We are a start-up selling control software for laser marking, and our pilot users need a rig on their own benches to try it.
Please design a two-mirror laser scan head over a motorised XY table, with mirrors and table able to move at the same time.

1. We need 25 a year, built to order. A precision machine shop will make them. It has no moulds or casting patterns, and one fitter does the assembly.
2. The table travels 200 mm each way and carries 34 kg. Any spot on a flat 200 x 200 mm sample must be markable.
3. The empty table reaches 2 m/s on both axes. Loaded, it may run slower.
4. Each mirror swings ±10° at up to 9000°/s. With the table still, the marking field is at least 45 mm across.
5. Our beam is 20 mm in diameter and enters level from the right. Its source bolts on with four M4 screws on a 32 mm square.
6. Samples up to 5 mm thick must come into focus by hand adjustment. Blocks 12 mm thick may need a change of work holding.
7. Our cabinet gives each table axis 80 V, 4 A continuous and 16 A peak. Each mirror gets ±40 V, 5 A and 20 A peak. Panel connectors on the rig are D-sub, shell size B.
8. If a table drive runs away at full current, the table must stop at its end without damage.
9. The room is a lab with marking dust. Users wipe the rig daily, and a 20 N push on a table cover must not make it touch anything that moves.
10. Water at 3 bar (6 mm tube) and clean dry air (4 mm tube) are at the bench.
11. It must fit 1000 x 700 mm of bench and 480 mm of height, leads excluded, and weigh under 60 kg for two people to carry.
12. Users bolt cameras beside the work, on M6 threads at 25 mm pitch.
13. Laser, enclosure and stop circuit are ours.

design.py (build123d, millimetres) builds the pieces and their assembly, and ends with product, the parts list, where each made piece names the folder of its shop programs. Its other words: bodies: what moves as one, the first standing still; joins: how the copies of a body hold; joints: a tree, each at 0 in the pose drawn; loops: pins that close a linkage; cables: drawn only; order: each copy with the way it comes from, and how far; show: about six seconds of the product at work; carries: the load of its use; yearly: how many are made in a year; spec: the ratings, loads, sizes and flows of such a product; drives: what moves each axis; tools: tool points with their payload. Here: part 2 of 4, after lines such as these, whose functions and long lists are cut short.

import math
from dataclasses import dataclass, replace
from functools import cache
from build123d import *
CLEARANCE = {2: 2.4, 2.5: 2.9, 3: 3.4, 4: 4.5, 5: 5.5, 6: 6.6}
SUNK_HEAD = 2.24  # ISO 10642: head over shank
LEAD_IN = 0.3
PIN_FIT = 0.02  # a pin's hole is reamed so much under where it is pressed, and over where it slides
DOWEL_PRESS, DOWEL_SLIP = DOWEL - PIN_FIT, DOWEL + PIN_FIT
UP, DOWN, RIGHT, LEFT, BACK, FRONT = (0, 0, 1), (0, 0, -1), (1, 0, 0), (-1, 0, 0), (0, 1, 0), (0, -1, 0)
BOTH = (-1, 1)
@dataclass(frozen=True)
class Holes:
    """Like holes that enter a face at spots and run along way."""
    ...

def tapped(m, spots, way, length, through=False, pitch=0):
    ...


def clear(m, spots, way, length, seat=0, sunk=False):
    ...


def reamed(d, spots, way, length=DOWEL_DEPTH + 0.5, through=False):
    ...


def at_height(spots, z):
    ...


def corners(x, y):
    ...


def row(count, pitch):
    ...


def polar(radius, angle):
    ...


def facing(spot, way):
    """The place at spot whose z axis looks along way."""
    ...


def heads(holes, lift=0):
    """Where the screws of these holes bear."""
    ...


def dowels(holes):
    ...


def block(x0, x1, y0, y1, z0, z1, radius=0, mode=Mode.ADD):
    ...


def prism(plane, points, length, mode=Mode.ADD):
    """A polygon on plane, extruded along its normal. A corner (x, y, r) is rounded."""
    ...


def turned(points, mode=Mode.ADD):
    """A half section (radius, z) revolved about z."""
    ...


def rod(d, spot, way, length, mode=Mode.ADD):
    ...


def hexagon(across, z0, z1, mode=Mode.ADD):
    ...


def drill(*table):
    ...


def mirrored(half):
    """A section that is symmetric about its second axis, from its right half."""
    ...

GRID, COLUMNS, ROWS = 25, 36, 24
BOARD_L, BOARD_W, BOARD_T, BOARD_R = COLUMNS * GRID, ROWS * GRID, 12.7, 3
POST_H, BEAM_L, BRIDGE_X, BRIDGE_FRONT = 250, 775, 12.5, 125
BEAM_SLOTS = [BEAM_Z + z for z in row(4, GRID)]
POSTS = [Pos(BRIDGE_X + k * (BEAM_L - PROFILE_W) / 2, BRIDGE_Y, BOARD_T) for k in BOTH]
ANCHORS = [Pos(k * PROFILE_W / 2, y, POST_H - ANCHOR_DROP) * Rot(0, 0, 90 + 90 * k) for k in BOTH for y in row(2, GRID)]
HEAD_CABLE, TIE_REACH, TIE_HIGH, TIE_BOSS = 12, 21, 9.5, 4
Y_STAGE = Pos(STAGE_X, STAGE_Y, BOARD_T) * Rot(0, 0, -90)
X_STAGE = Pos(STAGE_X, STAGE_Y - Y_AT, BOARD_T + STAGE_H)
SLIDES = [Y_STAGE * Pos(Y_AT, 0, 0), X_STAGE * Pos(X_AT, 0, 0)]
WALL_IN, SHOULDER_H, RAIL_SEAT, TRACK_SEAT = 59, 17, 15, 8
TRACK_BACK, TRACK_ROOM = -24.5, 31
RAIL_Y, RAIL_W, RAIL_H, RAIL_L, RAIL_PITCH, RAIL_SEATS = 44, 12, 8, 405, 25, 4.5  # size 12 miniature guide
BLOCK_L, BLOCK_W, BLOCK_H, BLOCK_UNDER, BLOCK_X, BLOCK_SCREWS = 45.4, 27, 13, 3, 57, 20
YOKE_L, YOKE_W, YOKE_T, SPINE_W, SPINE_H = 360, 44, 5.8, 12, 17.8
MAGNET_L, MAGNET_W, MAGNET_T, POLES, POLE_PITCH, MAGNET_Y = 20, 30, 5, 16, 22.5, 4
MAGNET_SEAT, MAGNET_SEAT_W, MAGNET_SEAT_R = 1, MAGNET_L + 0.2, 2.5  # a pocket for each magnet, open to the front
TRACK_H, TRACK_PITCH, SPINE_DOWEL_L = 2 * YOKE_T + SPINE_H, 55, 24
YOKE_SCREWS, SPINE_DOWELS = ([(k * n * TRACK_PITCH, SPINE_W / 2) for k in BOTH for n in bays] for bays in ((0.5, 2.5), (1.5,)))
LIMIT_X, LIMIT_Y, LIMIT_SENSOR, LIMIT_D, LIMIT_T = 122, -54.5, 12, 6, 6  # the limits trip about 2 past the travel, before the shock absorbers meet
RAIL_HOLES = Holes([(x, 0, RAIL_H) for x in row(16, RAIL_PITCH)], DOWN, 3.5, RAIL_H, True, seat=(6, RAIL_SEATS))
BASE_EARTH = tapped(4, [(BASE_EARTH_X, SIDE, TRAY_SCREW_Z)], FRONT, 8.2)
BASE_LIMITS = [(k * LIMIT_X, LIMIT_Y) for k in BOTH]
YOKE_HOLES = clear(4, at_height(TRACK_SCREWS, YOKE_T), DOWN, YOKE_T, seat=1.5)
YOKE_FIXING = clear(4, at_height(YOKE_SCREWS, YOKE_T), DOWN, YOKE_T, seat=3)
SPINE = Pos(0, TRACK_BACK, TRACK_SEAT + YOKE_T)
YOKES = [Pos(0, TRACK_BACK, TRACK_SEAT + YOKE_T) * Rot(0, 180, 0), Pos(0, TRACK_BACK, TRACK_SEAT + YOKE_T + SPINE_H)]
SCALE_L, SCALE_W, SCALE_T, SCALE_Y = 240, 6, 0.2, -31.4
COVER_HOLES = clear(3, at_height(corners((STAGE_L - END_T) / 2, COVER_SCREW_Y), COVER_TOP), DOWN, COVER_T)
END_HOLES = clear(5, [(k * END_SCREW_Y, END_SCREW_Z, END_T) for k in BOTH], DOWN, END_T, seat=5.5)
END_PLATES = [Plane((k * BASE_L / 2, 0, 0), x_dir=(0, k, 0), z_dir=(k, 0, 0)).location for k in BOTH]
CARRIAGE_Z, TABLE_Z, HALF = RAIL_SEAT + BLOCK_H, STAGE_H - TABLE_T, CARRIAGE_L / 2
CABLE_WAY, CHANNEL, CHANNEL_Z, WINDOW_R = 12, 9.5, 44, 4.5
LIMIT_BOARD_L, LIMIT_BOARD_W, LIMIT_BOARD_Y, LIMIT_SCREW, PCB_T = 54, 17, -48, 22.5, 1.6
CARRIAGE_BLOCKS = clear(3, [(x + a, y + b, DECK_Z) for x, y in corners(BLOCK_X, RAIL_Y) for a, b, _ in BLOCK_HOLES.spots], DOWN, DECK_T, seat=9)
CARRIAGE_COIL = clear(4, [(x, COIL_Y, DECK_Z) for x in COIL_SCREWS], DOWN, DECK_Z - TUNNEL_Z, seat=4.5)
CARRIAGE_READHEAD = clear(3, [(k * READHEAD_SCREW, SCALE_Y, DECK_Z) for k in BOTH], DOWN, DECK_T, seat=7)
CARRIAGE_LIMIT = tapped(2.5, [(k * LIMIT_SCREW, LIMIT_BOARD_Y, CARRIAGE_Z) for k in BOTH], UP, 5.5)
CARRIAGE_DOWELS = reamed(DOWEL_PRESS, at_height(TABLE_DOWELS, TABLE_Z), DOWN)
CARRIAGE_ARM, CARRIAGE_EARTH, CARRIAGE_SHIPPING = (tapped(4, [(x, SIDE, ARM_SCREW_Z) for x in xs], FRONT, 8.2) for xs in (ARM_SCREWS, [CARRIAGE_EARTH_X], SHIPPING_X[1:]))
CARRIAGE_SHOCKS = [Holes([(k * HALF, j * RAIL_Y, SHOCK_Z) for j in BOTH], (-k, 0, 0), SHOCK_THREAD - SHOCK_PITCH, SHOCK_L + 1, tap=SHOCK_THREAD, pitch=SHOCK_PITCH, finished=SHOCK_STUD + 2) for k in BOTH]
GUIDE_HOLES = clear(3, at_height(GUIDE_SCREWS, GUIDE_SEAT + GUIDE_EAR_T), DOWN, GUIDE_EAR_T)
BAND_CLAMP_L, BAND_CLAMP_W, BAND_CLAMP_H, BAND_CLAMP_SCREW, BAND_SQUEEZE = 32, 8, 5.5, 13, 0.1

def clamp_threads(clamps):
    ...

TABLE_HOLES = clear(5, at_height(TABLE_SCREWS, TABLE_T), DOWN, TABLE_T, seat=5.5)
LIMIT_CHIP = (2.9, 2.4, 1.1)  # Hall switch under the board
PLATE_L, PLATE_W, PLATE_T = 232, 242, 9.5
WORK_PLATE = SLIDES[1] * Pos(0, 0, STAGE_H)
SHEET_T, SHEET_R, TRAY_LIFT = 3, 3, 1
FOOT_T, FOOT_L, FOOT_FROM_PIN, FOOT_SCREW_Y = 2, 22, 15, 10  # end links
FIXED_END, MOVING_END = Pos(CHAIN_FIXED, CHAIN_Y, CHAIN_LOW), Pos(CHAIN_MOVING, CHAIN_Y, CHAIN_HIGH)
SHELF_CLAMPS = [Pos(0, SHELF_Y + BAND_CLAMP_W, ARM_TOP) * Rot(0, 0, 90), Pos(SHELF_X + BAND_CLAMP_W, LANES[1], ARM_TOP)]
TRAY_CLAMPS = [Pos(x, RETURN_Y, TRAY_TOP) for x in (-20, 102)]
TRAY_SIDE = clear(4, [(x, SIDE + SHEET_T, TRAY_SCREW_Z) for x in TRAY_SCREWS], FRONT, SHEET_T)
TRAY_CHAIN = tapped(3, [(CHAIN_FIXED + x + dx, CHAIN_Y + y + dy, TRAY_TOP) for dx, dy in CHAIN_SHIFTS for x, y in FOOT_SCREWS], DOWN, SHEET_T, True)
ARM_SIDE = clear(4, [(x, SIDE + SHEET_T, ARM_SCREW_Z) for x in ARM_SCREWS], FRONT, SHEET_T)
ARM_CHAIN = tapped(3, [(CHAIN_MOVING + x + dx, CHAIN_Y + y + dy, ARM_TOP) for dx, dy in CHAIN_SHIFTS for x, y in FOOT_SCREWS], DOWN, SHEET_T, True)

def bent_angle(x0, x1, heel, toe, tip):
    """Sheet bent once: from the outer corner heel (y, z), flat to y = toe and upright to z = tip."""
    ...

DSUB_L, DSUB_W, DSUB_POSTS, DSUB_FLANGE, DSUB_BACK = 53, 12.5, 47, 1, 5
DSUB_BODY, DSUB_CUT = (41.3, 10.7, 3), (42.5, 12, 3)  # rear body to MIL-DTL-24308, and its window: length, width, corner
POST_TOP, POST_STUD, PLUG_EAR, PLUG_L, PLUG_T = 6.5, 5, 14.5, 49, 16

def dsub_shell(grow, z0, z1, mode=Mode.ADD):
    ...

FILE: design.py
def make_plug():
    with BuildPart() as plug:
        prism(Plane.XZ.offset(-PLUG_T / 2), mirrored([(DSUB_L / 2 + 0.5, POST_TOP), (DSUB_L / 2 + 0.5, PLUG_EAR), (20, PLUG_EAR), (20, 30), (10, PLUG_L - 7), (10, PLUG_L)]), PLUG_T)
        chamfer([e for face in plug.faces().filter_by(Axis.Y) for e in face.edges() if e.center().Z > PLUG_EAR + 1], 2)
        dsub_shell(0.6, DSUB_FLANGE + 0.3, POST_TOP)
        dsub_shell(0.1, DSUB_FLANGE, POST_TOP, Mode.SUBTRACT)
        drill(clear(3, [(k * DSUB_POSTS / 2, 0, PLUG_EAR) for k in BOTH], DOWN, PLUG_EAR - POST_TOP))
    return plug.part


BOOT_L, BOOT_D, SHRINK_D, LABEL_L, LABEL_D = 26, 16, 13.5, 65, 13
LABELS = [facing((194, 76, 363), (0.79, 0.4, -0.46)), facing((217, 83, 383), (0.83, 0.38, -0.41))]  # marker sleeves on the head's cables


def make_boot():
    with BuildPart() as boot:
        turned([(HEAD_CABLE / 2 + 0.2, 0), (BOOT_D / 2, 0), (BOOT_D / 2, BOOT_L - 3), (HEAD_CABLE / 2 + 1, BOOT_L), (HEAD_CABLE / 2 + 0.2, BOOT_L)])
    return boot.part


ROUND_PLUG_D, ROUND_PLUG_L = 18, 58  # push-pull plug to the controller


def make_round_plug():
    radius = ROUND_PLUG_D / 2
    with BuildPart() as plug:
        turned([(0, 12), (6, 12), (6, 0), (7, 0), (7, 15), (radius, 16), (radius, 42), (radius - 1, 43), (radius - 1, ROUND_PLUG_L - 1), (radius - 2, ROUND_PLUG_L), (0, ROUND_PLUG_L)])
        block(-1, 1, 6.5, 7.8, 3, 15)
    return plug.part


PANEL = Pos(175, 243, BOARD_T)
PANEL_L, PANEL_H, PANEL_FOOT, PANEL_COLUMNS, PANEL_ROWS, PANEL_GRID_Y = 125, 47.5, 75, row(2, 60), (21, 38), -30.5
PANEL_SPOTS = [(x, z) for x in PANEL_COLUMNS for z in PANEL_ROWS]
PANEL_SOCKETS = [Plane((x, 0, z), x_dir=LEFT, z_dir=BACK).location for x, z in PANEL_SPOTS]
PANEL_FIXING = clear(6, [(x, PANEL_GRID_Y, SHEET_T) for x in row(2, 3 * GRID)], DOWN, SHEET_T)
PANEL_CLAMPS = [Pos(x, BAND_CLAMP_W - PANEL_FOOT, SHEET_T) * Rot(0, 0, 90) for x in PANEL_COLUMNS]
PANEL_LUGS = [Pos(-GRID / 2, PANEL_GRID_Y, SHEET_T) * Rot(0, 0, -90), Pos(GRID / 2, PANEL_GRID_Y - GRID, SHEET_T) * Rot(0, 0, 90)]  # their screws end in holes of the breadboard
SPACERS, SPACER_L, SPACER_HEX = [(k * 55, -20) for k in BOTH], 45, 5.5
PANEL_BAND, PANEL_EARTH = clamp_threads(PANEL_CLAMPS), tapped(4, [lug.position for lug in PANEL_LUGS], DOWN, SHEET_T, True)
PANEL_SPACERS = clear(3, at_height(SPACERS, 0), UP, SHEET_T, sunk=True)
SPACER_THREADS = [tapped(3, [(0, 0, z)], way, 8) for z, way in ((0, UP), (SPACER_L, DOWN))]
PANEL_POSTS = tapped(3, [(x + k * DSUB_POSTS / 2, 0, z) for x, z in PANEL_SPOTS for k in BOTH], FRONT, SHEET_T, True)


def make_connector_plate():
    with BuildPart() as plate:
        bent_angle(-PANEL_L / 2, PANEL_L / 2, (0, 0), -PANEL_FOOT, PANEL_H)
        with BuildSketch(Plane.XZ):
            with Locations(*PANEL_SPOTS):
                RectangleRounded(*DSUB_CUT)
        extrude(amount=SHEET_T, mode=Mode.SUBTRACT)
        drill(PANEL_FIXING, PANEL_POSTS, PANEL_BAND, PANEL_EARTH, PANEL_SPACERS)
    return plate.part


def make_spacer():
    with BuildPart() as spacer:
        hexagon(SPACER_HEX, 0, SPACER_L)
        drill(*SPACER_THREADS)
    return spacer.part


LID_T, LID_R, LID_GAP, LID_FOOT, LID_RELIEF = 1.5, 1.5, 0.5, 0.5, 1  # the cover over the sockets' wiring
LID_SIDE, LID_FRONT, LID_TOP, LID_BEND = PANEL_L / 2 + LID_GAP + LID_T, PANEL_FOOT + LID_GAP + LID_T, SHEET_T + SPACER_L + LID_T, LID_R + LID_T
LID_NOTCHES, LID_NOTCH_Z = [*[(x, 2 * CHANNEL + 1) for x in PANEL_COLUMNS], (-GRID / 2, 4)], 7  # for the bands and the earth lead: middle, width
LID_HOLES = clear(3, at_height(SPACERS, LID_TOP), DOWN, LID_T)


def make_connector_cover():
    corner = LID_TOP - LID_BEND - LID_RELIEF
    with BuildPart() as lid:
        outer, inner = [(LID_SIDE, LID_FOOT), (LID_SIDE, LID_TOP, LID_BEND)], [(LID_T - LID_SIDE, LID_FOOT), (LID_T - LID_SIDE, LID_TOP - LID_T, LID_R)]
        prism(Plane.XZ, [*mirrored(outer), *mirrored(inner)], LID_FRONT - LID_BEND)
        prism(Plane.YZ.offset(LID_BEND - LID_SIDE), [(-LID_FRONT, LID_FOOT), (-LID_FRONT, LID_TOP, LID_BEND), (0, LID_TOP), (0, LID_TOP - LID_T), (LID_T - LID_FRONT, LID_TOP - LID_T, LID_R),
                                                     (LID_T - LID_FRONT, LID_FOOT)], 2 * (LID_SIDE - LID_BEND))
        block(-LID_SIDE, LID_SIDE, -LID_FRONT, LID_T - LID_FRONT, LID_FOOT, corner)
        for k in BOTH:
            block(k * LID_SIDE, k * (LID_SIDE - LID_T), -PANEL_FOOT, 0, LID_FOOT, corner)
        for x, width in LID_NOTCHES:
            block(x - width / 2, x + width / 2, -LID_FRONT, -PANEL_FOOT, 0, LID_NOTCH_Z, mode=Mode.SUBTRACT)
        drill(LID_HOLES)
    return lid.part


# ================================================================ mirror motor: z runs back from the mirror mount's face
MOUNT_D, MOUNT_L, MIRROR_T, MIRROR_SLOT, SLOT_L = 9, 13, 2.5, 2.6, 4
STOP_Z, STOP_T, STOP_D, STOP_HOLE, STOP_R, STOP_ANGLE = 12, 2, 26, 9.8, 10, 35
STOP_SLEEVE = (4, 6, 2.5)  # rubber stretched over each stop bolt's head: free bore, fitted outside, length; the pin meets it at 11.4 degrees
CROSS_PIN, CROSS_PIN_L, CROSS_PIN_Z = 2, 24, 10.3
SHELL_D, SHELL_Z, SHELL_END, COIL_BORE, COIL_Z, COIL_END, COIL_ID = 28, STOP_Z + STOP_T, 58, 17, 24, 56.5, 11.2
WINDING_TURNS, WINDING_WIRE = 64, 0.5
WASHER_T, BEARING_W = 1, 5
JOURNAL_OVER, JOURNAL_RELIEF = 0.004, (0.9, 0.2)  # ground to k5; width and depth of the groove at the shoulder
FRONT_BEARING, FRONT_Z = (6, 8.2, 8.6, 13), SHELL_Z + WASHER_T  # 686: bore, inner ring, outer ring's bore, outside
REAR_BEARING, REAR_Z = (5, 6.9, 7.3, 11), 59  # 685
SLEEVE_D, ROTOR_BORE, SLEEVE_Z, MAGNET_Z, ROTOR_MAGNET_L, ROTOR_END = 10.6, 9, 21.5, 28, 28, 67
STUB_Z, SLIP, BOND = 5, 0.03, 0.04
PLUG_PLAY, MAGNET_PLAY = 0.02, 0.2  # the magnet has room along the bore, so that the stub's flange always seats
KEY_Y, KEY_L, KEY_PLAY = 2.5, 2.5, 0.05  # a step on the magnet, along its poles, meets a lug on the stub: poles, cross pin and mirror all lie along x
ENCODER_D, ENCODER_ROOM, ENCODER_FLOOR, ENCODER_END, ENCODER_SCREW_R, ENCODER_CAP_H = 38, 28, 65, 72, 16.5, 7
DISC_D, DISC_BORE, DISC_T, DISC_Z, HUB_END = 24, 7, 1, 67.5, 69
ANCHOR_PIN, ANCHOR_PIN_L, ANCHOR_PIN_Z, LEAD_Z, LEAD_ANGLE, LEAD_SLOT = 3, 8, 40, 54.5, -45, 3.4
ENCODER_CAP_Z = ENCODER_END + PCB_T
ENCODER_SOCKET, ENCODER_SOCKET_X, ENCODER_NOTCH = (6.2, 14, 3), -1.5, 6  # JST SH, twelve ways, with its plug; the wires have 10 to gather in before the grommet
ENCODER_CHIP, ENCODER_CHIP_R = (4, 4, 2.5), 9
HEAD_LEAD, LEAD_HEIGHT = 3, 2.3
STOP_SPOTS = corners(*polar(STOP_R, STOP_ANGLE))
END_SPOTS = [polar(11.25, 60 + 120 * k) for k in range(3)]
ENCODER_SPOTS = [polar(ENCODER_SCREW_R, 60 + 120 * k) for k in range(3)]
TO_LEAD = Rot(0, 0, LEAD_ANGLE)  # the encoder's pieces have their lead along x
C = LEAD_IN

SHELL_OUT = (SHELL_D - SLIP) / 2
SHELL_SECTION = [(FRONT_BEARING[3] / 2 + C, SHELL_Z), (SHELL_OUT - C, SHELL_Z), (SHELL_OUT, SHELL_Z + C), (SHELL_OUT, SHELL_END - C), (SHELL_OUT - C, SHELL_END),
                 (COIL_BORE / 2 + C, SHELL_END), (COIL_BORE / 2, SHELL_END - C), (COIL_BORE / 2, COIL_Z), (FRONT_BEARING[3] / 2, COIL_Z), (FRONT_BEARING[3] / 2, SHELL_Z + C)]
SHELL_FRONT = tapped(2.5, at_height(STOP_SPOTS, SHELL_Z), UP, 4.8)
SHELL_REAR = tapped(2.5, [(TO_LEAD * Pos(x, y, SHELL_END)).position for x, y in END_SPOTS], DOWN, 5.8)
SHELL_PINS = [Holes([(0, k * SHELL_D / 2, ANCHOR_PIN_Z)], (0, -k, 0), 2.8, 7, True, ream=ANCHOR_PIN - PIN_FIT, finished=7) for k in BOTH]


def make_motor_shell():
    with BuildPart() as shell:
        turned(SHELL_SECTION)
        with BuildSketch(Plane.XY.offset(SHELL_END)):
            Rectangle(SHELL_D, LEAD_SLOT, LEAD_ANGLE, align=(Align.MIN, Align.CENTER))
        extrude(amount=LEAD_Z - LEAD_SLOT / 2 - SHELL_END, mode=Mode.SUBTRACT)
        drill(SHELL_FRONT, SHELL_REAR, *SHELL_PINS)
    return shell.part


def make_mirror_coil():  # it slides in with its lead in the shell's open slot
    with BuildPart() as coil:
        turned([(COIL_ID / 2, COIL_Z), ((COIL_BORE - BOND) / 2, COIL_Z), ((COIL_BORE - BOND) / 2, COIL_END), (COIL_ID / 2, COIL_END)])
        rod(ANCHOR_PIN, (0, -COIL_BORE, ANCHOR_PIN_Z), BACK, 2 * COIL_BORE, Mode.SUBTRACT)
    return coil.part


def journal_relief(radius, z0, z1):
    floor = radius - JOURNAL_RELIEF[1]
    turned([(floor, z0), (radius, z0), (radius, z1), (floor, z1)], Mode.SUBTRACT)


SLEEVE_FLOOR, REAR_COLLAR, REAR_R = MAGNET_Z + ROTOR_MAGNET_L + MAGNET_PLAY, 6.6, (REAR_BEARING[0] + JOURNAL_OVER) / 2
SLEEVE_SECTION = [(ROTOR_BORE / 2 + C, SLEEVE_Z), (SLEEVE_D / 2, SLEEVE_Z), (SLEEVE_D / 2, REAR_Z - 1 - C), (SLEEVE_D / 2 - C, REAR_Z - 1), (REAR_COLLAR / 2, REAR_Z - 1), (REAR_COLLAR / 2, REAR_Z),
                  (REAR_R, REAR_Z), (REAR_R, ROTOR_END - C), (REAR_R - C, ROTOR_END), (0, ROTOR_END), (0, SLEEVE_FLOOR), (ROTOR_BORE / 2, SLEEVE_FLOOR), (ROTOR_BORE / 2, SLEEVE_Z + C)]
SLEEVE_THREAD = replace(tapped(2, [(0, 0, ROTOR_END)], DOWN, 5), depth=ROTOR_END - SLEEVE_FLOOR)  # drilled through, to let out air and glue


def make_rotor_sleeve():
    with BuildPart() as sleeve:
        turned(SLEEVE_SECTION)
        journal_relief(REAR_R, REAR_Z, REAR_Z + JOURNAL_RELIEF[0])
        drill(SLEEVE_THREAD)
    return sleeve.part


def make_rotor_magnet():
    with BuildPart() as magnet:
        Cylinder((ROTOR_BORE - BOND) / 2, ROTOR_MAGNET_L, align=(Align.CENTER, Align.CENTER, Align.MIN))
        chamfer(magnet.faces().sort_by(Axis.Z)[-1].edges(), 0.9)
        block(-ROTOR_BORE, ROTOR_BORE, KEY_Y, ROTOR_BORE, 0, KEY_L, mode=Mode.SUBTRACT)
    return magnet.part


STUB_R, STUB_PLUG, FRONT_COLLAR, STUB_SHOULDER = (FRONT_BEARING[0] + JOURNAL_OVER) / 2, (ROTOR_BORE - PLUG_PLAY) / 2, 7.8, FRONT_Z + BEARING_W
STUB_END = MAGNET_Z + KEY_L - MAGNET_PLAY
STUB_SECTION = [(0, STUB_Z), (STUB_R - C, STUB_Z), (STUB_R, STUB_Z + C), (STUB_R, STUB_SHOULDER), (FRONT_COLLAR / 2, STUB_SHOULDER), (FRONT_COLLAR / 2, SLEEVE_Z - 1), (SLEEVE_D / 2, SLEEVE_Z - 1),
                (SLEEVE_D / 2, SLEEVE_Z), (STUB_PLUG, SLEEVE_Z), (STUB_PLUG, STUB_END - C), (STUB_PLUG - C, STUB_END), (0, STUB_END)]


def cross_hole(d, fit):
    return Holes([(d / 2, 0, CROSS_PIN_Z)], LEFT, 1.85, d, True, ream=CROSS_PIN + fit, finished=d)


def make_stub_shaft():
    with BuildPart() as stub:
        turned(STUB_SECTION)
        journal_relief(STUB_R, STUB_SHOULDER - JOURNAL_RELIEF[0], STUB_SHOULDER)
        journal_relief(STUB_PLUG, SLEEVE_Z, SLEEVE_Z + JOURNAL_RELIEF[0])
        block(-ROTOR_BORE, ROTOR_BORE, -ROTOR_BORE, KEY_Y + KEY_PLAY, MAGNET_Z, STUB_END, mode=Mode.SUBTRACT)
        drill(cross_hole(2 * STUB_R, -PIN_FIT))
    return stub.part


MOUNT_BORE, MOUNT_FLOOR = FRONT_BEARING[0] + SLIP, STUB_Z - 0.3  # bonded to the shaft; the cross pin slides through it, and sets its place and angle
MOUNT_SECTION = [(0, 0), (MOUNT_D / 2 - C, 0), (MOUNT_D / 2, C), (MOUNT_D / 2, MOUNT_L), (MOUNT_BORE / 2 + C, MOUNT_L), (MOUNT_BORE / 2, MOUNT_L - C), (MOUNT_BORE / 2, MOUNT_FLOOR), (0, MOUNT_FLOOR)]


def make_mirror_mount():
    with BuildPart() as mount:
        turned(MOUNT_SECTION)
        block(-MOUNT_D, MOUNT_D, -MIRROR_SLOT / 2, MIRROR_SLOT / 2, 0, SLOT_L, mode=Mode.SUBTRACT)
        drill(cross_hole(MOUNT_D, PIN_FIT))
    return mount.part


APERTURE, MIRROR_W, MIRROR_OVAL, MIRROR_CORNER, MIRROR_L = 20, 36, 22, 5, (24, 44)  # each is balanced on its shaft, and catches the whole beam at 55 degrees of incidence


def make_first_mirror():
    with BuildPart() as glass:
        with BuildSketch(Plane.XZ):
            with Locations((0, -MIRROR_L[0] / 2)):
                Ellipse(MIRROR_W / 2, MIRROR_OVAL / 2)
            Rectangle(MOUNT_D, 2 * SLOT_L)
        extrude(amount=MIRROR_T / 2, both=True)
    return glass.part


def make_second_mirror():
    with BuildPart() as glass:
        with BuildSketch(Plane.XZ) as face:
            with Locations((0, -MIRROR_L[1] / 2)):
                Rectangle(MIRROR_W, MIRROR_L[1])
            chamfer(face.vertices(), MIRROR_CORNER)
            Rectangle(MOUNT_D, 2 * SLOT_L)
        extrude(amount=MIRROR_T / 2, both=True)
    return glass.part


STOP_HOLES = clear(2.5, at_height(STOP_SPOTS, 0), UP, STOP_T)


def make_stop_plate():
    with BuildPart() as plate:
        turned([(STOP_HOLE / 2, 0), (STOP_D / 2, 0), (STOP_D / 2, STOP_T), (STOP_HOLE / 2, STOP_T)])
        drill(STOP_HOLES)
    return plate.part


SPIGOT_R, SPIGOT_Z, BEARING_LIP = (COIL_BORE - SLIP) / 2, SHELL_END - 1, 8.6
HOUSING_SECTION = [(REAR_BEARING[3] / 2 + C, SPIGOT_Z), (SPIGOT_R - C, SPIGOT_Z), (SPIGOT_R, SPIGOT_Z + C), (SPIGOT_R, SHELL_END), (ENCODER_D / 2 - 0.5, SHELL_END), (ENCODER_D / 2, SHELL_END + 0.5),
                   (ENCODER_D / 2, ENCODER_END), (ENCODER_ROOM / 2, ENCODER_END), (ENCODER_ROOM / 2, ENCODER_FLOOR), (BEARING_LIP / 2, ENCODER_FLOOR), (BEARING_LIP / 2, REAR_Z + BEARING_W),
                   (REAR_BEARING[3] / 2, REAR_Z + BEARING_W), (REAR_BEARING[3] / 2, SPIGOT_Z + C)]
HOUSING_HOLES = clear(2.5, at_height(END_SPOTS, ENCODER_FLOOR), DOWN, ENCODER_FLOOR - SHELL_END)
HOUSING_THREADS = tapped(2, at_height(ENCODER_SPOTS, ENCODER_END), DOWN, 4.2)


def make_encoder_housing():
    with BuildPart() as housing:
        turned(HOUSING_SECTION)
        drill(HOUSING_HOLES, HOUSING_THREADS)
    return housing.part


HUB_Z, HUB_BORE, HUB_FLANGE, HUB_SEAT = REAR_Z + BEARING_W, REAR_BEARING[0] + 0.02, 12, (DISC_BORE - BOND) / 2
HUB_GAP = 0.5  # over the shaft's end, so that the screw clamps the bearing
HUB_SECTION = [(HUB_BORE / 2 + C, HUB_Z), (REAR_BEARING[1] / 2, HUB_Z), (REAR_BEARING[1] / 2, DISC_Z - 1.5), (HUB_FLANGE / 2, DISC_Z - 1.5), (HUB_FLANGE / 2, DISC_Z), (HUB_SEAT, DISC_Z), (HUB_SEAT, HUB_END - C),
               (HUB_SEAT - C, HUB_END), (CLEARANCE[2] / 2, HUB_END), (CLEARANCE[2] / 2, ROTOR_END + HUB_GAP), (HUB_BORE / 2, ROTOR_END + HUB_GAP), (HUB_BORE / 2, HUB_Z + C)]


def make_encoder_hub():
    with BuildPart() as hub:
        turned(HUB_SECTION)
    return hub.part


ENCODER_BOARD_D = 40
ENCODER_BOARD_HOLES = Holes(at_height(ENCODER_SPOTS, 0), UP, 2.2, PCB_T, True)


def make_encoder_board():
    with BuildPart() as board:
        rod(ENCODER_BOARD_D, (0, 0, 0), UP, PCB_T)
        drill(ENCODER_BOARD_HOLES)
    return board.part


ENCODER_CAP_ROOM = 5.5
ENCODER_CAP_SECTION = [(ENCODER_ROOM / 2, 0), (ENCODER_D / 2, 0), (ENCODER_D / 2, ENCODER_CAP_H - 0.5), (ENCODER_D / 2 - 0.5, ENCODER_CAP_H), (0, ENCODER_CAP_H), (0, ENCODER_CAP_ROOM), (ENCODER_ROOM / 2, ENCODER_CAP_ROOM)]
ENCODER_CAP_HOLES = clear(2, at_height(ENCODER_SPOTS, 0), UP, ENCODER_CAP_H)
NOTCH_H = 4.5


def make_encoder_cap():
    with BuildPart() as cap:
        turned(ENCODER_CAP_SECTION)
        block(0, ENCODER_D, -ENCODER_NOTCH / 2, ENCODER_NOTCH / 2, 0, NOTCH_H, mode=Mode.SUBTRACT)
        drill(ENCODER_CAP_HOLES)
    return cap.part


GROMMET_X, GROMMET_FLANGE, GROMMET_SQUEEZE = (13.2, 19.1), 0.8, 0.5


def make_lead_grommet():
    with BuildPart() as grommet:
        block(*GROMMET_X, -ENCODER_NOTCH / 2, ENCODER_NOTCH / 2, 0, NOTCH_H + GROMMET_SQUEEZE)
        for x, k in zip(GROMMET_X, BOTH):
            block(x, x + k * GROMMET_FLANGE, -ENCODER_NOTCH / 2 - 1, ENCODER_NOTCH / 2 + 1, 0, NOTCH_H + GROMMET_SQUEEZE)
        rod(HEAD_LEAD, (0, 0, LEAD_HEIGHT), RIGHT, ENCODER_D, Mode.SUBTRACT)
    return grommet.part


# ================================================================ scan head: origin on the lens axis, in the underside
HEAD_X, HEAD_Y, HEAD_Z = 15, 24, 281.5
HEAD = Pos(HEAD_X, HEAD_Y, HEAD_Z)
HEAD_LEFT, HEAD_RIGHT, HEAD_FRONT, HEAD_BACK, HEAD_H, SEAM, SLOPE = -115, 59, -60, 91, 133, 63, 47
HEAD_MIDDLE, EAVES = (HEAD_LEFT + HEAD_RIGHT) / 2, HEAD_H - SLOPE
FLOOR, ROOM, ROOM_R = 8, (-107, 51, -46, 75), 10
CEILINGS = [(ROOM[0], ROOM[2], 86.5), (-87, -32, 106.5), (-67, -12, 126.5)]  # the hood's room steps in under the slopes: left, front, top
BEAM_H, ENTRY_SCREWS, WINDOW_D = 28.5, 32, 75  # beam entry with threads for the collimator, and exit window
ENTRY_Y = 27  # between the beam's two turns: the mirrors stay 1 apart with both stop sleeves crushed flat
MIRROR_FACE = round(MIRROR_T / 2 / math.sqrt(2), 1)  # each shaft lies this far behind the beam's turn in both directions, so that the spot is in the mirror's middle
FIRST_SHAFT, SECOND_SHAFT = (-MIRROR_FACE, ENTRY_Y + MIRROR_FACE), (-MIRROR_FACE, BEAM_H + MIRROR_FACE)  # x, y and y, z
CORD_D, CORD_OUT, GROOVE_W, GROOVE_DEPTH = 1.5, 2.8, 2, 1.15
HOOD_SCREWS, HOOD_DOWELS = [(-85, -53.5), (38, -53.5), (-75, 84), (19, 84)], [(-45, -53.5), (-28, 84)]
BLOCK_FEET, BLOCK_DOWELS = [(-48, 28), (-48, 50), (42.5, -10), (42.5, 48)], [(-52, 39), (42.5, 6)]
BACK_SCREWS, BACK_DOWELS = [(x, z) for x in (-95, 39) for z in (13.5, 50)], [(-95, 32), (39, 32)]
FACE_L, FACE_H, FACE_T, FACE_R, FACE_Z, FACE_SCREW_X, FACE_SCREW_Z = 159, 84, 2.5, 3, 43.5, 75, 27.5
BLANK_Y, BLANK_Z = -48.5, (11.5, 74.5)
RATING_Y, RATING_Z, RATING_DEPTH, RATING_R = (-24, 59), (69, 77), 0.5, 1.5  # recess for the rating plate, in the left wall
LENS_SCREWS = corners(*polar(52.5, 45))
WATER_Y, WATER_Z = (2, 52), 71.5
TUBE_D, TUBE_WALL, TUBE_TURN_X, TUBE_PLAY = 6, 0.8, -8, 0.1  # one tube without a joint cools the motor block
TUBE_BEND, TUBE_NOTCH = (WATER_Y[1] - WATER_Y[0]) / 2, 12  # the hood's notches are open to the seam, so that it lifts off with the water on
AIR_Y, AIR_Z, SOCKET_Y, SOCKET_Z = -6, 108.5, 36, (96.5, 114.5)
SIDE_WALL = HEAD_RIGHT - ROOM[1]
FACE = Plane((HEAD_MIDDLE, HEAD_FRONT, FACE_Z), x_dir=RIGHT, z_dir=FRONT).location


def on_right(y, z):
    return Plane((HEAD_RIGHT, y, z), x_dir=BACK, z_dir=RIGHT).location


def face_threads(k):
    return tapped(2.5, [(HEAD_MIDDLE + j * FACE_SCREW_X, HEAD_FRONT, FACE_Z + k * FACE_SCREW_Z) for j in BOTH], BACK, 6.5)


def blank_thread(z):
    return replace(tapped(3, [(HEAD_LEFT, BLANK_Y, z)], RIGHT, 7), sink=3 * SUNK_HEAD)


def arch(width, spot, length, foot, mode=Mode.ADD):
    """Round over spot and square down to z = foot; it runs along x."""
    x, y, z = spot
    rod(width, spot, RIGHT, length, mode)
    block(x, x + length, y - width / 2, y + width / 2, foot, z, mode=mode)


def room_ring(out, z0, z1, mode):
    block(ROOM[0] - out, ROOM[1] + out, ROOM[2] - out, ROOM[3] + out, z0, z1, ROOM_R + out, mode)


BODY_HOOD = clear(4, at_height(HOOD_SCREWS, 0), UP, SEAM, seat=40)
BODY_HOOD_PINS = reamed(DOWEL_PRESS, at_height(HOOD_DOWELS, SEAM), DOWN)
BODY_BLOCK = clear(4, at_height(BLOCK_FEET, 0), UP, FLOOR, seat=4.4)
BODY_BLOCK_PINS = reamed(DOWEL_SLIP, at_height(BLOCK_DOWELS, 0), UP, FLOOR, True)
BODY_LENS = tapped(4, at_height(LENS_SCREWS, 0), UP, FLOOR, True)
BODY_BACK = tapped(6, [(x, HEAD_BACK, z) for x, z in BACK_SCREWS], FRONT, 10)
BODY_BACK_PINS = reamed(DOWEL_PRESS, [(x, HEAD_BACK, z) for x, z in BACK_DOWELS], FRONT)
BODY_ENTRY = Holes([(HEAD_RIGHT, ENTRY_Y, BEAM_H)], LEFT, APERTURE + 2, SIDE_WALL, True)
BODY_VENT = Holes([(HEAD_LEFT, 50 + y, 40 + z) for y in row(3, 6) for z in row(2, 6)], RIGHT, 2, SIDE_WALL, True)  # lets the purge out if the source seals the entry
BODY_COLLIMATOR = tapped(4, [(HEAD_RIGHT, ENTRY_Y + y, BEAM_H + z) for y, z in corners(ENTRY_SCREWS / 2, ENTRY_SCREWS / 2)], LEFT, 4.2)
BODY_SIDES = [face_threads(-1), blank_thread(BLANK_Z[0]), BODY_ENTRY, BODY_COLLIMATOR, BODY_VENT]


def make_head_body():
    with BuildPart() as body:
        block(HEAD_LEFT, HEAD_RIGHT, HEAD_FRONT, HEAD_BACK, 0, SEAM)
        room_ring(CORD_OUT + GROOVE_W / 2, SEAM - GROOVE_DEPTH, SEAM, Mode.SUBTRACT)
        room_ring(CORD_OUT - GROOVE_W / 2, SEAM - GROOVE_DEPTH, SEAM, Mode.ADD)
        room_ring(0, FLOOR, SEAM, Mode.SUBTRACT)
        drill(Holes([(0, 0, 0)], UP, WINDOW_D, FLOOR, True, sink=WINDOW_D + 2 * LEAD_IN))
        drill(BODY_HOOD, BODY_HOOD_PINS, BODY_BLOCK, BODY_BLOCK_PINS, BODY_LENS, BODY_BACK, BODY_BACK_PINS, *BODY_SIDES)
    return body.part


def make_hood_seal():
    with BuildPart() as seal:
        room_ring(CORD_OUT + CORD_D / 2, 0, CORD_D, Mode.ADD)
        room_ring(CORD_OUT - CORD_D / 2, 0, CORD_D, Mode.SUBTRACT)
        fillet([e for face in seal.faces().filter_by(Axis.Z) for e in face.edges()], 0.48 * CORD_D)
    return seal.part


HOOD_THREADS = tapped(4, at_height(HOOD_SCREWS, SEAM), UP, 8.2)
HOOD_PINS = reamed(DOWEL_SLIP, at_height(HOOD_DOWELS, SEAM), UP)
HOOD_AIR = tapped(5, [(HEAD_RIGHT, AIR_Y, AIR_Z)], LEFT, SIDE_WALL + 3, True)
HOOD_POSTS = tapped(3, [(HEAD_RIGHT, SOCKET_Y + k * DSUB_POSTS / 2, z) for z in SOCKET_Z for k in BOTH], LEFT, SIDE_WALL, True)
HOOD_SIDES = [face_threads(1), blank_thread(BLANK_Z[1])]
HEAD_SOCKETS = [on_right(SOCKET_Y, z) for z in SOCKET_Z]


def make_hood():
    with BuildPart() as hood:
        block(HEAD_LEFT, HEAD_RIGHT, HEAD_FRONT, HEAD_BACK, SEAM, HEAD_H)
        top = hood.faces().sort_by(Axis.Z)[-1].edges()
        chamfer([top.sort_by(Axis.X)[0], top.sort_by(Axis.Y)[0]], SLOPE)
        for left, front, z in CEILINGS:
            block(left, ROOM[1], front, ROOM[3], SEAM, z, ROOM_R, Mode.SUBTRACT)
        with BuildSketch(*[Plane(place) for place in HEAD_SOCKETS]):
            RectangleRounded(*DSUB_CUT)
        extrude(amount=-SIDE_WALL, mode=Mode.SUBTRACT)
        for y in WATER_Y:
            arch(TUBE_NOTCH, (ROOM[1], y, WATER_Z), SIDE_WALL, SEAM, Mode.SUBTRACT)
        prism(Plane.YZ.offset(HEAD_LEFT), [(y, z, RATING_R) for y, z in ((RATING_Y[0], RATING_Z[0]), (RATING_Y[1], RATING_Z[0]), (RATING_Y[1], RATING_Z[1]), (RATING_Y[0], RATING_Z[1]))], RATING_DEPTH, Mode.SUBTRACT)
        drill(HOOD_THREADS, HOOD_PINS, HOOD_AIR, HOOD_POSTS, *HOOD_SIDES)
    return hood.part


FACE_HOLES = clear(2.5, at_height(corners(FACE_SCREW_X, FACE_SCREW_Z), FACE_T), DOWN, FACE_T, sunk=True)


def make_front_plate():
    with BuildPart() as plate:
        block(-FACE_L / 2, FACE_L / 2, -FACE_H / 2, FACE_H / 2, 0, FACE_T, FACE_R)
        drill(FACE_HOLES)
    return plate.part


# motor block and clamps
CLAMP_Z, CLAMP_T, CLAMP_SIDE, CLAMP_BACK, CLAMP_NOSE, CLAMP_EAR, CLAMP_SLIT, CLAMP_SCREWS = 39, 10, 18, 27, 26, 10, 3, [(22, -9.5), (22, 9.5)]
PINCH_X, SHELL_LIP = -21, 26.5
MIRROR_WAY = (35, 6)  # a slot across each seat lets the motor pass with its mirror on
MOTORS = [Pos(*FIRST_SHAFT, BEAM_H + MIRROR_L[0] / 2), Plane((-MIRROR_L[1] / 2, *SECOND_SHAFT), x_dir=BACK, z_dir=LEFT).location]
CLAMPS = [motor * Pos(0, 0, CLAMP_Z) for motor in MOTORS]
MOTOR_SEATS = [motor * Rot(0, 0, turn) for motor, turn in zip(MOTORS, (45, -45))]  # the beam enters from the right, turns to the front, then down
GALVOS = [HEAD * seat for seat in MOTOR_SEATS]

BLOCK_LEFT, BLOCK_RIGHT, BLOCK_FRONT, BLOCK_BACK = -MIRROR_L[1] / 2 - CLAMP_Z, ROOM[1] - 1, -20, 59
BLOCK_TOP = BEAM_H + MIRROR_L[0] / 2 + CLAMP_Z
ARCH, ARCH_Z = (-MIRROR_L[1] / 2 - STOP_Z, 35), BEAM_H + MIRROR_L[0] / 2 + STOP_Z
BLOCK_THREADS = tapped(4, at_height(BLOCK_FEET, FLOOR), UP, 9.6)
BLOCK_PINS = reamed(DOWEL_PRESS, at_height(BLOCK_DOWELS, FLOOR), UP)
BLOCK_CLAMPS = [tapped(4, [(clamp * Pos(x, y, 0)).position for x, y in CLAMP_SCREWS], way, 7.2) for clamp, way in zip(CLAMPS, (DOWN, RIGHT))]
BLOCK_ENTRY = Holes([(BLOCK_RIGHT, ENTRY_Y, BEAM_H)], LEFT, APERTURE + 2, BLOCK_RIGHT - ARCH[1], True)


def along_tube(section, start, mode=Mode.ADD):
    """Sweeps a section, drawn about the tube's axis with z up, from x = start round the turn and back."""
    with BuildLine(Plane.XY.offset(WATER_Z), mode=Mode.PRIVATE) as path:
        Line((start, WATER_Y[0]), (TUBE_TURN_X, WATER_Y[0]))
        ThreePointArc((TUBE_TURN_X, WATER_Y[0]), (TUBE_TURN_X - TUBE_BEND, WATER_Y[0] + TUBE_BEND), (TUBE_TURN_X, WATER_Y[1]))
        Line((TUBE_TURN_X, WATER_Y[1]), (start, WATER_Y[1]))
    sweep(Plane((start, WATER_Y[0], WATER_Z), x_dir=BACK, z_dir=RIGHT).location * section, path.line, mode=mode)


def make_motor_block():
    with BuildPart() as mount:
        block(BLOCK_LEFT, BLOCK_RIGHT, BLOCK_FRONT, BLOCK_BACK, FLOOR, BLOCK_TOP)
        block(*ARCH, BLOCK_FRONT, BLOCK_BACK, FLOOR, ARCH_Z, mode=Mode.SUBTRACT)
        with BuildPart(mode=Mode.PRIVATE) as seat:
            turned([(0, STOP_Z), (SHELL_LIP / 2, STOP_Z), (SHELL_LIP / 2, SHELL_Z), (SHELL_D / 2, SHELL_Z), (SHELL_D / 2, CLAMP_Z - C), (SHELL_D / 2 + C, CLAMP_Z), (0, CLAMP_Z)])
            with BuildSketch(Plane.XY.offset(STOP_Z)):
                SlotCenterToCenter(*MIRROR_WAY)
            extrude(amount=CLAMP_Z - STOP_Z)
        with Locations(*MOTOR_SEATS):
            add(seat.part, mode=Mode.SUBTRACT)
        with BuildSketch(mode=Mode.PRIVATE) as groove:
            Circle((TUBE_D + TUBE_PLAY) / 2)
            Rectangle(TUBE_D + TUBE_PLAY, BLOCK_TOP - WATER_Z + 1, align=(Align.CENTER, Align.MIN))
        along_tube(groove.sketch, BLOCK_RIGHT + 1, Mode.SUBTRACT)
        drill(BLOCK_THREADS, BLOCK_PINS, *BLOCK_CLAMPS, BLOCK_ENTRY)
    return mount.part


CLAMP_HALF = [(CLAMP_BACK, CLAMP_SIDE, 5), (-8, CLAMP_SIDE, 5), (-16, CLAMP_EAR, 4), (-CLAMP_NOSE, CLAMP_EAR, 1)]
CLAMP_OUTLINE = [*CLAMP_HALF, *[(x, -y, r) for x, y, r in reversed(CLAMP_HALF)]]
CLAMP_HOLES = clear(4, at_height(CLAMP_SCREWS, CLAMP_T), DOWN, CLAMP_T)
CLAMP_PINCH = clear(4, [(PINCH_X, -CLAMP_EAR, CLAMP_T / 2)], BACK, CLAMP_EAR - CLAMP_SLIT / 2)
CLAMP_THREAD = tapped(4, [(PINCH_X, CLAMP_EAR, CLAMP_T / 2)], FRONT, CLAMP_EAR - CLAMP_SLIT / 2, True)


def make_motor_clamp():
    with BuildPart() as clamp:
        prism(Plane.XY, CLAMP_OUTLINE, CLAMP_T)
        block(-CLAMP_NOSE, 0, -CLAMP_SLIT / 2, CLAMP_SLIT / 2, 0, CLAMP_T, mode=Mode.SUBTRACT)
        drill(Holes([(0, 0, CLAMP_T)], DOWN, SHELL_D, CLAMP_T, True, sink=SHELL_D + 2 * LEAD_IN), CLAMP_HOLES, CLAMP_PINCH, CLAMP_THREAD)
    return clamp.part


WATER_START, WATER_L, WATER_GRIP, AIR_STUD, AIR_JET = 1.5, 32, 12, 5, 0.5  # unions for 6 mm tube, from the hood's wall; how far a tube goes in; the air's restrictor
TUBE_END, TUBE_BORE = HEAD_RIGHT + WATER_START + WATER_GRIP, TUBE_D - 2 * TUBE_WALL
TUBE_SQUEEZE, TUBE_FLANGE = 0.4, 1.5  # of the grommets


def make_cooling_tube():
    with BuildPart() as tube:
        with BuildSketch(mode=Mode.PRIVATE) as wall:
            Circle(TUBE_D / 2)
            Circle(TUBE_BORE / 2, mode=Mode.SUBTRACT)
        along_tube(wall.sketch, TUBE_END)
    return tube.part


def make_tube_grommet():
    """Stands on the body's rim; the hood's notch slides down between its flanges."""
    with BuildPart() as grommet:
        arch(TUBE_NOTCH + TUBE_SQUEEZE, (-SIDE_WALL, 0, 0), SIDE_WALL, SEAM - WATER_Z)
        for x in (-SIDE_WALL - GROMMET_FLANGE, 0):
            arch(TUBE_NOTCH + 2 * TUBE_FLANGE, (x, 0, 0), GROMMET_FLANGE, SEAM - WATER_Z)
        rod(TUBE_D, (-2 * SIDE_WALL, 0, 0), RIGHT, 3 * SIDE_WALL, Mode.SUBTRACT)
    return grommet.part


def make_water_fitting():
    with BuildPart() as fitting:
        turned([(TUBE_D / 2, WATER_START), (5, WATER_START), (5, WATER_L - 1), (4, WATER_L), (TUBE_D / 2, WATER_L), (TUBE_D / 2, WATER_L - WATER_GRIP), (TUBE_BORE / 2, WATER_L - WATER_GRIP),
                (TUBE_BORE / 2, WATER_START + WATER_GRIP), (TUBE_D / 2, WATER_START + WATER_GRIP)])
        for across, z0, z1 in ((14, WATER_START, 9), (12, 13, 18), (12, 22, WATER_L - 3)):
            with BuildSketch(Plane.XY.offset(z0)):
                RegularPolygon(across / 2, 6, major_radius=False)
                Circle(4, mode=Mode.SUBTRACT)
            extrude(amount=z1 - z0)
    return fitting.part


def make_air_fitting():
    with BuildPart() as fitting:
        turned([(0, -AIR_STUD), (2.5, -AIR_STUD), (2.5, 0), (5, 0), (5, 14), (3.5, 14), (3.5, 15.5), (5.5, 15.5), (5.5, 17), (0, 17)])
        hexagon(11, 0, 5)
        turned([(0, -AIR_STUD), (1.25, -AIR_STUD), (1.25, 3), (AIR_JET / 2, 3), (AIR_JET / 2, 5), (2, 5), (2, 17), (0, 17)], Mode.SUBTRACT)
    return fitting.part


RING_D, RING_T = 118, 12
LENS_D, LENS_L, LENS_RIM, LENS_THREAD, LENS_PITCH, LENS_STUD, LENS_BORE = 90, 15, 92, 85, 1, 6, 78  # M85 x 1 scan lens thread
# The lens sits in a sleeve that screws up and down in the adapter, 1 a turn, and is jammed by a knurled ring. As drawn the focus lies on the work plate;
# the sleeve lifts it by up to 6, and work up to 15 thick is screwed to the tabletop in the plate's place.
FOCUS_THREAD, FOCUS_PITCH, FOCUS_L, FOCUS_RANGE, LOCK_D, LOCK_T = LENS_D, 1, 13, (-0.5, 6), 96, 3
WORKING_DISTANCE = 83
LENS_Z = WORK_PLATE.position.Z + PLATE_T + WORKING_DISTANCE + LENS_L - HEAD_Z
RING_WEB, RING_RELIEF, RING_BORE, RING_SPIGOT = 2, 2, 70, 4
LENS_MOUTH, LENS_HOLLOW, LENS_TOP, LENS_CELL, LENS_CELL_TOP = 76, 95, 7, 82, 10  # clear aperture, radius and rim of the first glass, and its cell
RING_PILOT, RELIEF_R = (WINDOW_D - 0.05) / 2, FOCUS_THREAD / 2 + 0.3
RING_SECTION = [(FOCUS_THREAD / 2 + C, -RING_T), (RING_D / 2 - 0.5, -RING_T), (RING_D / 2, 0.5 - RING_T), (RING_D / 2, 0), (RING_PILOT, 0), (RING_PILOT, RING_SPIGOT - 0.5), (RING_PILOT - 0.5, RING_SPIGOT),
                (RING_BORE / 2, RING_SPIGOT), (RING_BORE / 2, -RING_WEB), (RELIEF_R, -RING_WEB), (RELIEF_R, -RING_WEB - RING_RELIEF), (FOCUS_THREAD / 2, -RING_WEB - RING_RELIEF), (FOCUS_THREAD / 2, C - RING_T)]
RING_HOLES = clear(4, at_height(LENS_SCREWS, -RING_T), UP, RING_T, seat=7)
LENS, LOCK_RING = HEAD * Pos(0, 0, LENS_Z), HEAD * Pos(0, 0, -RING_T - LOCK_T)


def chamfered_ring(bore, outside, high):
    inner, outer = bore / 2, outside / 2
    return [(inner + C, 0), (outer - C, 0), (outer, C), (outer, high - C), (outer - C, high), (inner + C, high), (inner, high - C), (inner, C)]


FOCUS_SECTION, LOCK_SECTION = chamfered_ring(LENS_THREAD, FOCUS_THREAD, FOCUS_L), chamfered_ring(FOCUS_THREAD, LOCK_D, LOCK_T)


def make_focus_sleeve():
    with BuildPart() as sleeve:
        turned(FOCUS_SECTION)
    return sleeve.part


def make_lock_ring():  # its rim is knurled
    with BuildPart() as ring:
        turned(LOCK_SECTION)
    return ring.part


def make_lens_adapter():
    with BuildPart() as ring:
        turned(RING_SECTION)
        drill(RING_HOLES)
    return ring.part


def make_lens_barrel():
    with BuildPart() as barrel:
        turned([(LENS_MOUTH / 2, LENS_CELL_TOP), (LENS_CELL / 2, LENS_CELL_TOP), (LENS_CELL / 2, LENS_STUD), (LENS_THREAD / 2, LENS_STUD), (LENS_THREAD / 2, 0),
                (LENS_D / 2, 0), (LENS_D / 2, 4 - LENS_L), (LENS_RIM / 2, 3.5 - LENS_L), (LENS_RIM / 2, 0.5 - LENS_L), (LENS_RIM / 2 - 0.5, -LENS_L),
                (LENS_BORE / 2 - 2, -LENS_L), (LENS_BORE / 2 - 2, 2 - LENS_L), (LENS_BORE / 2, 2 - LENS_L), (LENS_BORE / 2, LENS_TOP), (LENS_MOUTH / 2, LENS_TOP)])
    return barrel.part


def make_lens_glass():
    edge = LENS_BORE / 2 - 0.05
    with BuildPart() as glass:
        with BuildSketch(Plane.XZ):
            with BuildLine():
                Polyline((0, LENS_TOP - 8), (0, 2 - LENS_L), (edge, 2 - LENS_L), (edge, LENS_TOP), (LENS_MOUTH / 2, LENS_TOP))
                RadiusArc((LENS_MOUTH / 2, LENS_TOP), (0, LENS_TOP - 8), LENS_HOLLOW)
            make_face()
        revolve(axis=Axis.Z)
    return glass.part


ADAPTER_L, ADAPTER_T, ADAPTER_CORNER, ADAPTER_SCREW_X = 217, 10, 12.5, 101
ADAPTER_MIDDLE = BEAM_SLOTS[3] - HEAD_Z
ADAPTER_H = 2 * ADAPTER_MIDDLE
ADAPTER = HEAD * Plane((HEAD_MIDDLE, HEAD_BACK + ADAPTER_T, 0), x_dir=RIGHT, z_dir=FRONT).location
ADAPTER_OUTLINE = mirrored([(ADAPTER_L / 2 - ADAPTER_CORNER, 0), (ADAPTER_L / 2, ADAPTER_CORNER), (ADAPTER_L / 2, ADAPTER_H - 3), (ADAPTER_L / 2 - 3, ADAPTER_H)])
ADAPTER_BEAM = clear(6, [(k * ADAPTER_SCREW_X, ADAPTER_MIDDLE + y, ADAPTER_T) for y in row(3, 2 * GRID) for k in BOTH], DOWN, ADAPTER_T, seat=6.2)
ADAPTER_ALIGN = Holes([(k * ADAPTER_SCREW_X, ADAPTER_MIDDLE - GRID, ADAPTER_T) for k in BOTH], DOWN, 5, ADAPTER_T, True)
ADAPTER_HEAD = clear(6, [(x - HEAD_MIDDLE, z, 0) for x, z in BACK_SCREWS], UP, ADAPTER_T, seat=6.4)
ADAPTER_PINS = reamed(DOWEL_SLIP, [(x - HEAD_MIDDLE, z, ADAPTER_T) for x, z in BACK_DOWELS], DOWN)


def make_adapter_plate():
    with BuildPart() as plate:
        prism(Plane.XY, ADAPTER_OUTLINE, ADAPTER_T)
        drill(ADAPTER_BEAM, ADAPTER_ALIGN, ADAPTER_HEAD, ADAPTER_PINS)
    return plate.part


# ================================================================ where the copies stand
HERE = [Location()]


def each(outer, inner):
    return [a * b for a in outer for b in inner]


def in_slot(place):
    """A slot nut behind the bridge's front face, at a screw."""
    return Plane((place.position.X, BRIDGE_FRONT, place.position.Z), x_dir=RIGHT, z_dir=FRONT).location


RAILS = [Pos(0, k * RAIL_Y, RAIL_SEAT) for k in BOTH]
LIMIT_BOARD = Pos(0, LIMIT_BOARD_Y, CARRIAGE_Z - PCB_T)
LIMIT_SOCKET_AT = (0, 3)
SHOCKS = heads(CARRIAGE_SHOCKS[0]) + heads(CARRIAGE_SHOCKS[1])
SIDE_LUGS = [Plane(holes.spots[0], x_dir=RIGHT, z_dir=BACK).location for holes in (CARRIAGE_EARTH, BASE_EARTH)]
EARTH_LUGS = [*each(SLIDES, SIDE_LUGS[:1]), Y_STAGE * SIDE_LUGS[1], *each([PANEL], PANEL_LUGS)]
BAND_CLAMPS = [*each(SLIDES[:1], SHELF_CLAMPS), *each([X_STAGE], TRAY_CLAMPS), SLIDES[1] * SHELF_CLAMPS[0], *each([PANEL], PANEL_CLAMPS)]
ON_BASE = {
    "Stage base": HERE,
    "Rail": RAILS,
    "Rail screw": each(RAILS, heads(RAIL_HOLES)),
    "Yoke": YOKES,
    "Spine": [SPINE],
    "Spine dowel": [SPINE * Pos(x, y, (SPINE_H - SPINE_DOWEL_L) / 2) for x, y in SPINE_DOWELS],
    "Yoke screw": each(YOKES, heads(YOKE_FIXING)),
    "Track magnet": each(YOKES, [Pos(x, MAGNET_Y - TRACK_BACK, MAGNET_SEAT) for x in row(POLES, POLE_PITCH)]),
    "Track screw": each(YOKES[1:], heads(YOKE_HOLES)),
    "Scale": [Pos(0, SCALE_Y, RAIL_SEAT)],
    "Limit magnet": [Pos(x, y, SHOULDER_H - LIMIT_T) for x, y in BASE_LIMITS],
    "Side seal": [Rot(0, 0, turn) * Pos(0, -WALL_IN, 0) for turn in (0, 180)],
    "End plate": END_PLATES,
    "End screw": each(END_PLATES, heads(END_HOLES)),
    "Cover": HERE,
    "Cover screw": heads(COVER_HOLES),
    "Chain tray": HERE,
    "Tray screw": heads(TRAY_SIDE),
}
ON_CHAIN_BASE = {"Chain fixed end": [FIXED_END], "Fixed end screw": heads(TRAY_CHAIN, FOOT_T)[:2]}
ON_CARRIAGE = {
    "Carriage": HERE,
    "Ball block": [Pos(x, y, RAIL_SEAT) for x, y in corners(BLOCK_X, RAIL_Y)],
    "Block screw": heads(CARRIAGE_BLOCKS),
    "Coil blade": HERE,
    "Coil screw": heads(CARRIAGE_COIL),
    "Readhead": [Pos(0, SCALE_Y, CARRIAGE_Z)],
    "Readhead screw": heads(CARRIAGE_READHEAD),
    "Limit board": [LIMIT_BOARD],
    "Limit socket": [LIMIT_BOARD * Pos(*LIMIT_SOCKET_AT, PCB_T)],
    "Limit sensor": [LIMIT_BOARD * Pos(k * LIMIT_SENSOR, LIMIT_Y - LIMIT_BOARD_Y, -LIMIT_CHIP[2]) for k in BOTH],
    "Limit screw": heads(CARRIAGE_LIMIT, PCB_T),
    "Shock absorber": SHOCKS,
    "Plunger": SHOCKS,
    "Cable guide": HERE,
    "Guide screw": heads(GUIDE_HOLES),
    "Table dowel": dowels(CARRIAGE_DOWELS),
    "Tabletop": [Pos(0, 0, TABLE_Z)],
    "Table screw": each([Pos(0, 0, TABLE_Z)], heads(TABLE_HOLES)),
    "Chain arm": HERE,
    "Arm screw": heads(ARM_SIDE),
}
ON_CHAIN_SLIDE = {"Chain moving end": [MOVING_END], "Moving end screw": heads(ARM_CHAIN, FOOT_T)[:2]}
ENCODER_BOARD, ENCODER_CAP = TO_LEAD * Pos(0, 0, ENCODER_END), TO_LEAD * Pos(0, 0, ENCODER_CAP_Z)
ON_STATOR = {
    "Motor shell": HERE,
    "Mirror coil": HERE,
    "Coil pin": [facing((0, k * (SHELL_D / 2 - 0.2), ANCHOR_PIN_Z), (0, -k, 0)) for k in BOTH],
    "Front bearing outer": [Pos(0, 0, FRONT_Z)],
    "Rear bearing outer": [Pos(0, 0, REAR_Z)],
    "Wave washer": [Pos(0, 0, SHELL_Z)],
    "Stop plate": [Pos(0, 0, STOP_Z)],
    "Stop bolt": heads(SHELL_FRONT, STOP_T),
    "Stop sleeve": heads(SHELL_FRONT, STOP_T),
    "Encoder housing": [TO_LEAD],
    "Housing screw": each([TO_LEAD], heads(HOUSING_HOLES)),
    "Encoder board": [ENCODER_BOARD],
    "Encoder socket": [ENCODER_CAP * Pos(ENCODER_SOCKET_X, 0, 0)],
    "Encoder chip": [ENCODER_BOARD * Pos(0, k * ENCODER_CHIP_R, -ENCODER_CHIP[2]) for k in BOTH],
    "Lead grommet": [ENCODER_CAP],
    "Encoder cap": [ENCODER_CAP],
    "Encoder cap screw": [ENCODER_CAP * Pos(x, y, ENCODER_CAP_H) for x, y in ENCODER_SPOTS],
}
ON_ROTOR = {
    "Rotor sleeve": HERE,
    "Rotor magnet": [Pos(0, 0, MAGNET_Z)],
    "Stub shaft": HERE,
    "Front bearing inner": [Pos(0, 0, FRONT_Z)],
    "Rear bearing inner": [Pos(0, 0, REAR_Z)],
    "Mirror mount": HERE,
    "Stop pin": [facing((-CROSS_PIN_L / 2, 0, CROSS_PIN_Z), RIGHT)],
    "Encoder hub": HERE,
    "Encoder disc": [Pos(0, 0, DISC_Z)],
    "Hub screw": [Pos(0, 0, HUB_END)],
}
ON_HEAD = {
    "Head body": HERE,
    "Hood": HERE,
    "Hood seal": [Pos(0, 0, SEAM - GROOVE_DEPTH)],
    "Hood screw": heads(BODY_HOOD),
    "Hood dowel": dowels(BODY_HOOD_PINS),
    "Motor block": HERE,
    "Motor block screw": heads(BODY_BLOCK),
    "Motor block dowel": dowels(BLOCK_PINS),
    "Motor clamp": CLAMPS,
    "Clamp screw": each(CLAMPS, heads(CLAMP_HOLES)),
    "Pinch screw": each(CLAMPS, heads(CLAMP_PINCH)),
    "Cooling tube": HERE,
    "Water fitting": [on_right(y, WATER_Z) for y in WATER_Y],
    "Tube grommet": [Pos(HEAD_RIGHT, y, WATER_Z) for y in WATER_Y],
    "Air fitting": [on_right(AIR_Y, AIR_Z)],
    "Blanking screw": [place for z in BLANK_Z for place in heads(blank_thread(z))],
    "Front plate": [FACE],
    "Front screw": each([FACE], heads(FACE_HOLES)),
    "Lens adapter": HERE,
    "Lens adapter screw": heads(RING_HOLES),
    "Head dowel": dowels(BODY_BACK_PINS),
}
SOCKETS = each([HEAD], HEAD_SOCKETS) + each([PANEL], PANEL_SOCKETS)
ADAPTER_SCREWS = each([ADAPTER], heads(ADAPTER_BEAM)[:4])
POST_ANCHORS = each(POSTS, ANCHORS)
LOOSE_PLUGS = [facing((502, 37, ROUND_PLUG_D / 2), BACK), facing((462, 408, ROUND_PLUG_D / 2), FRONT)]  # on the bench
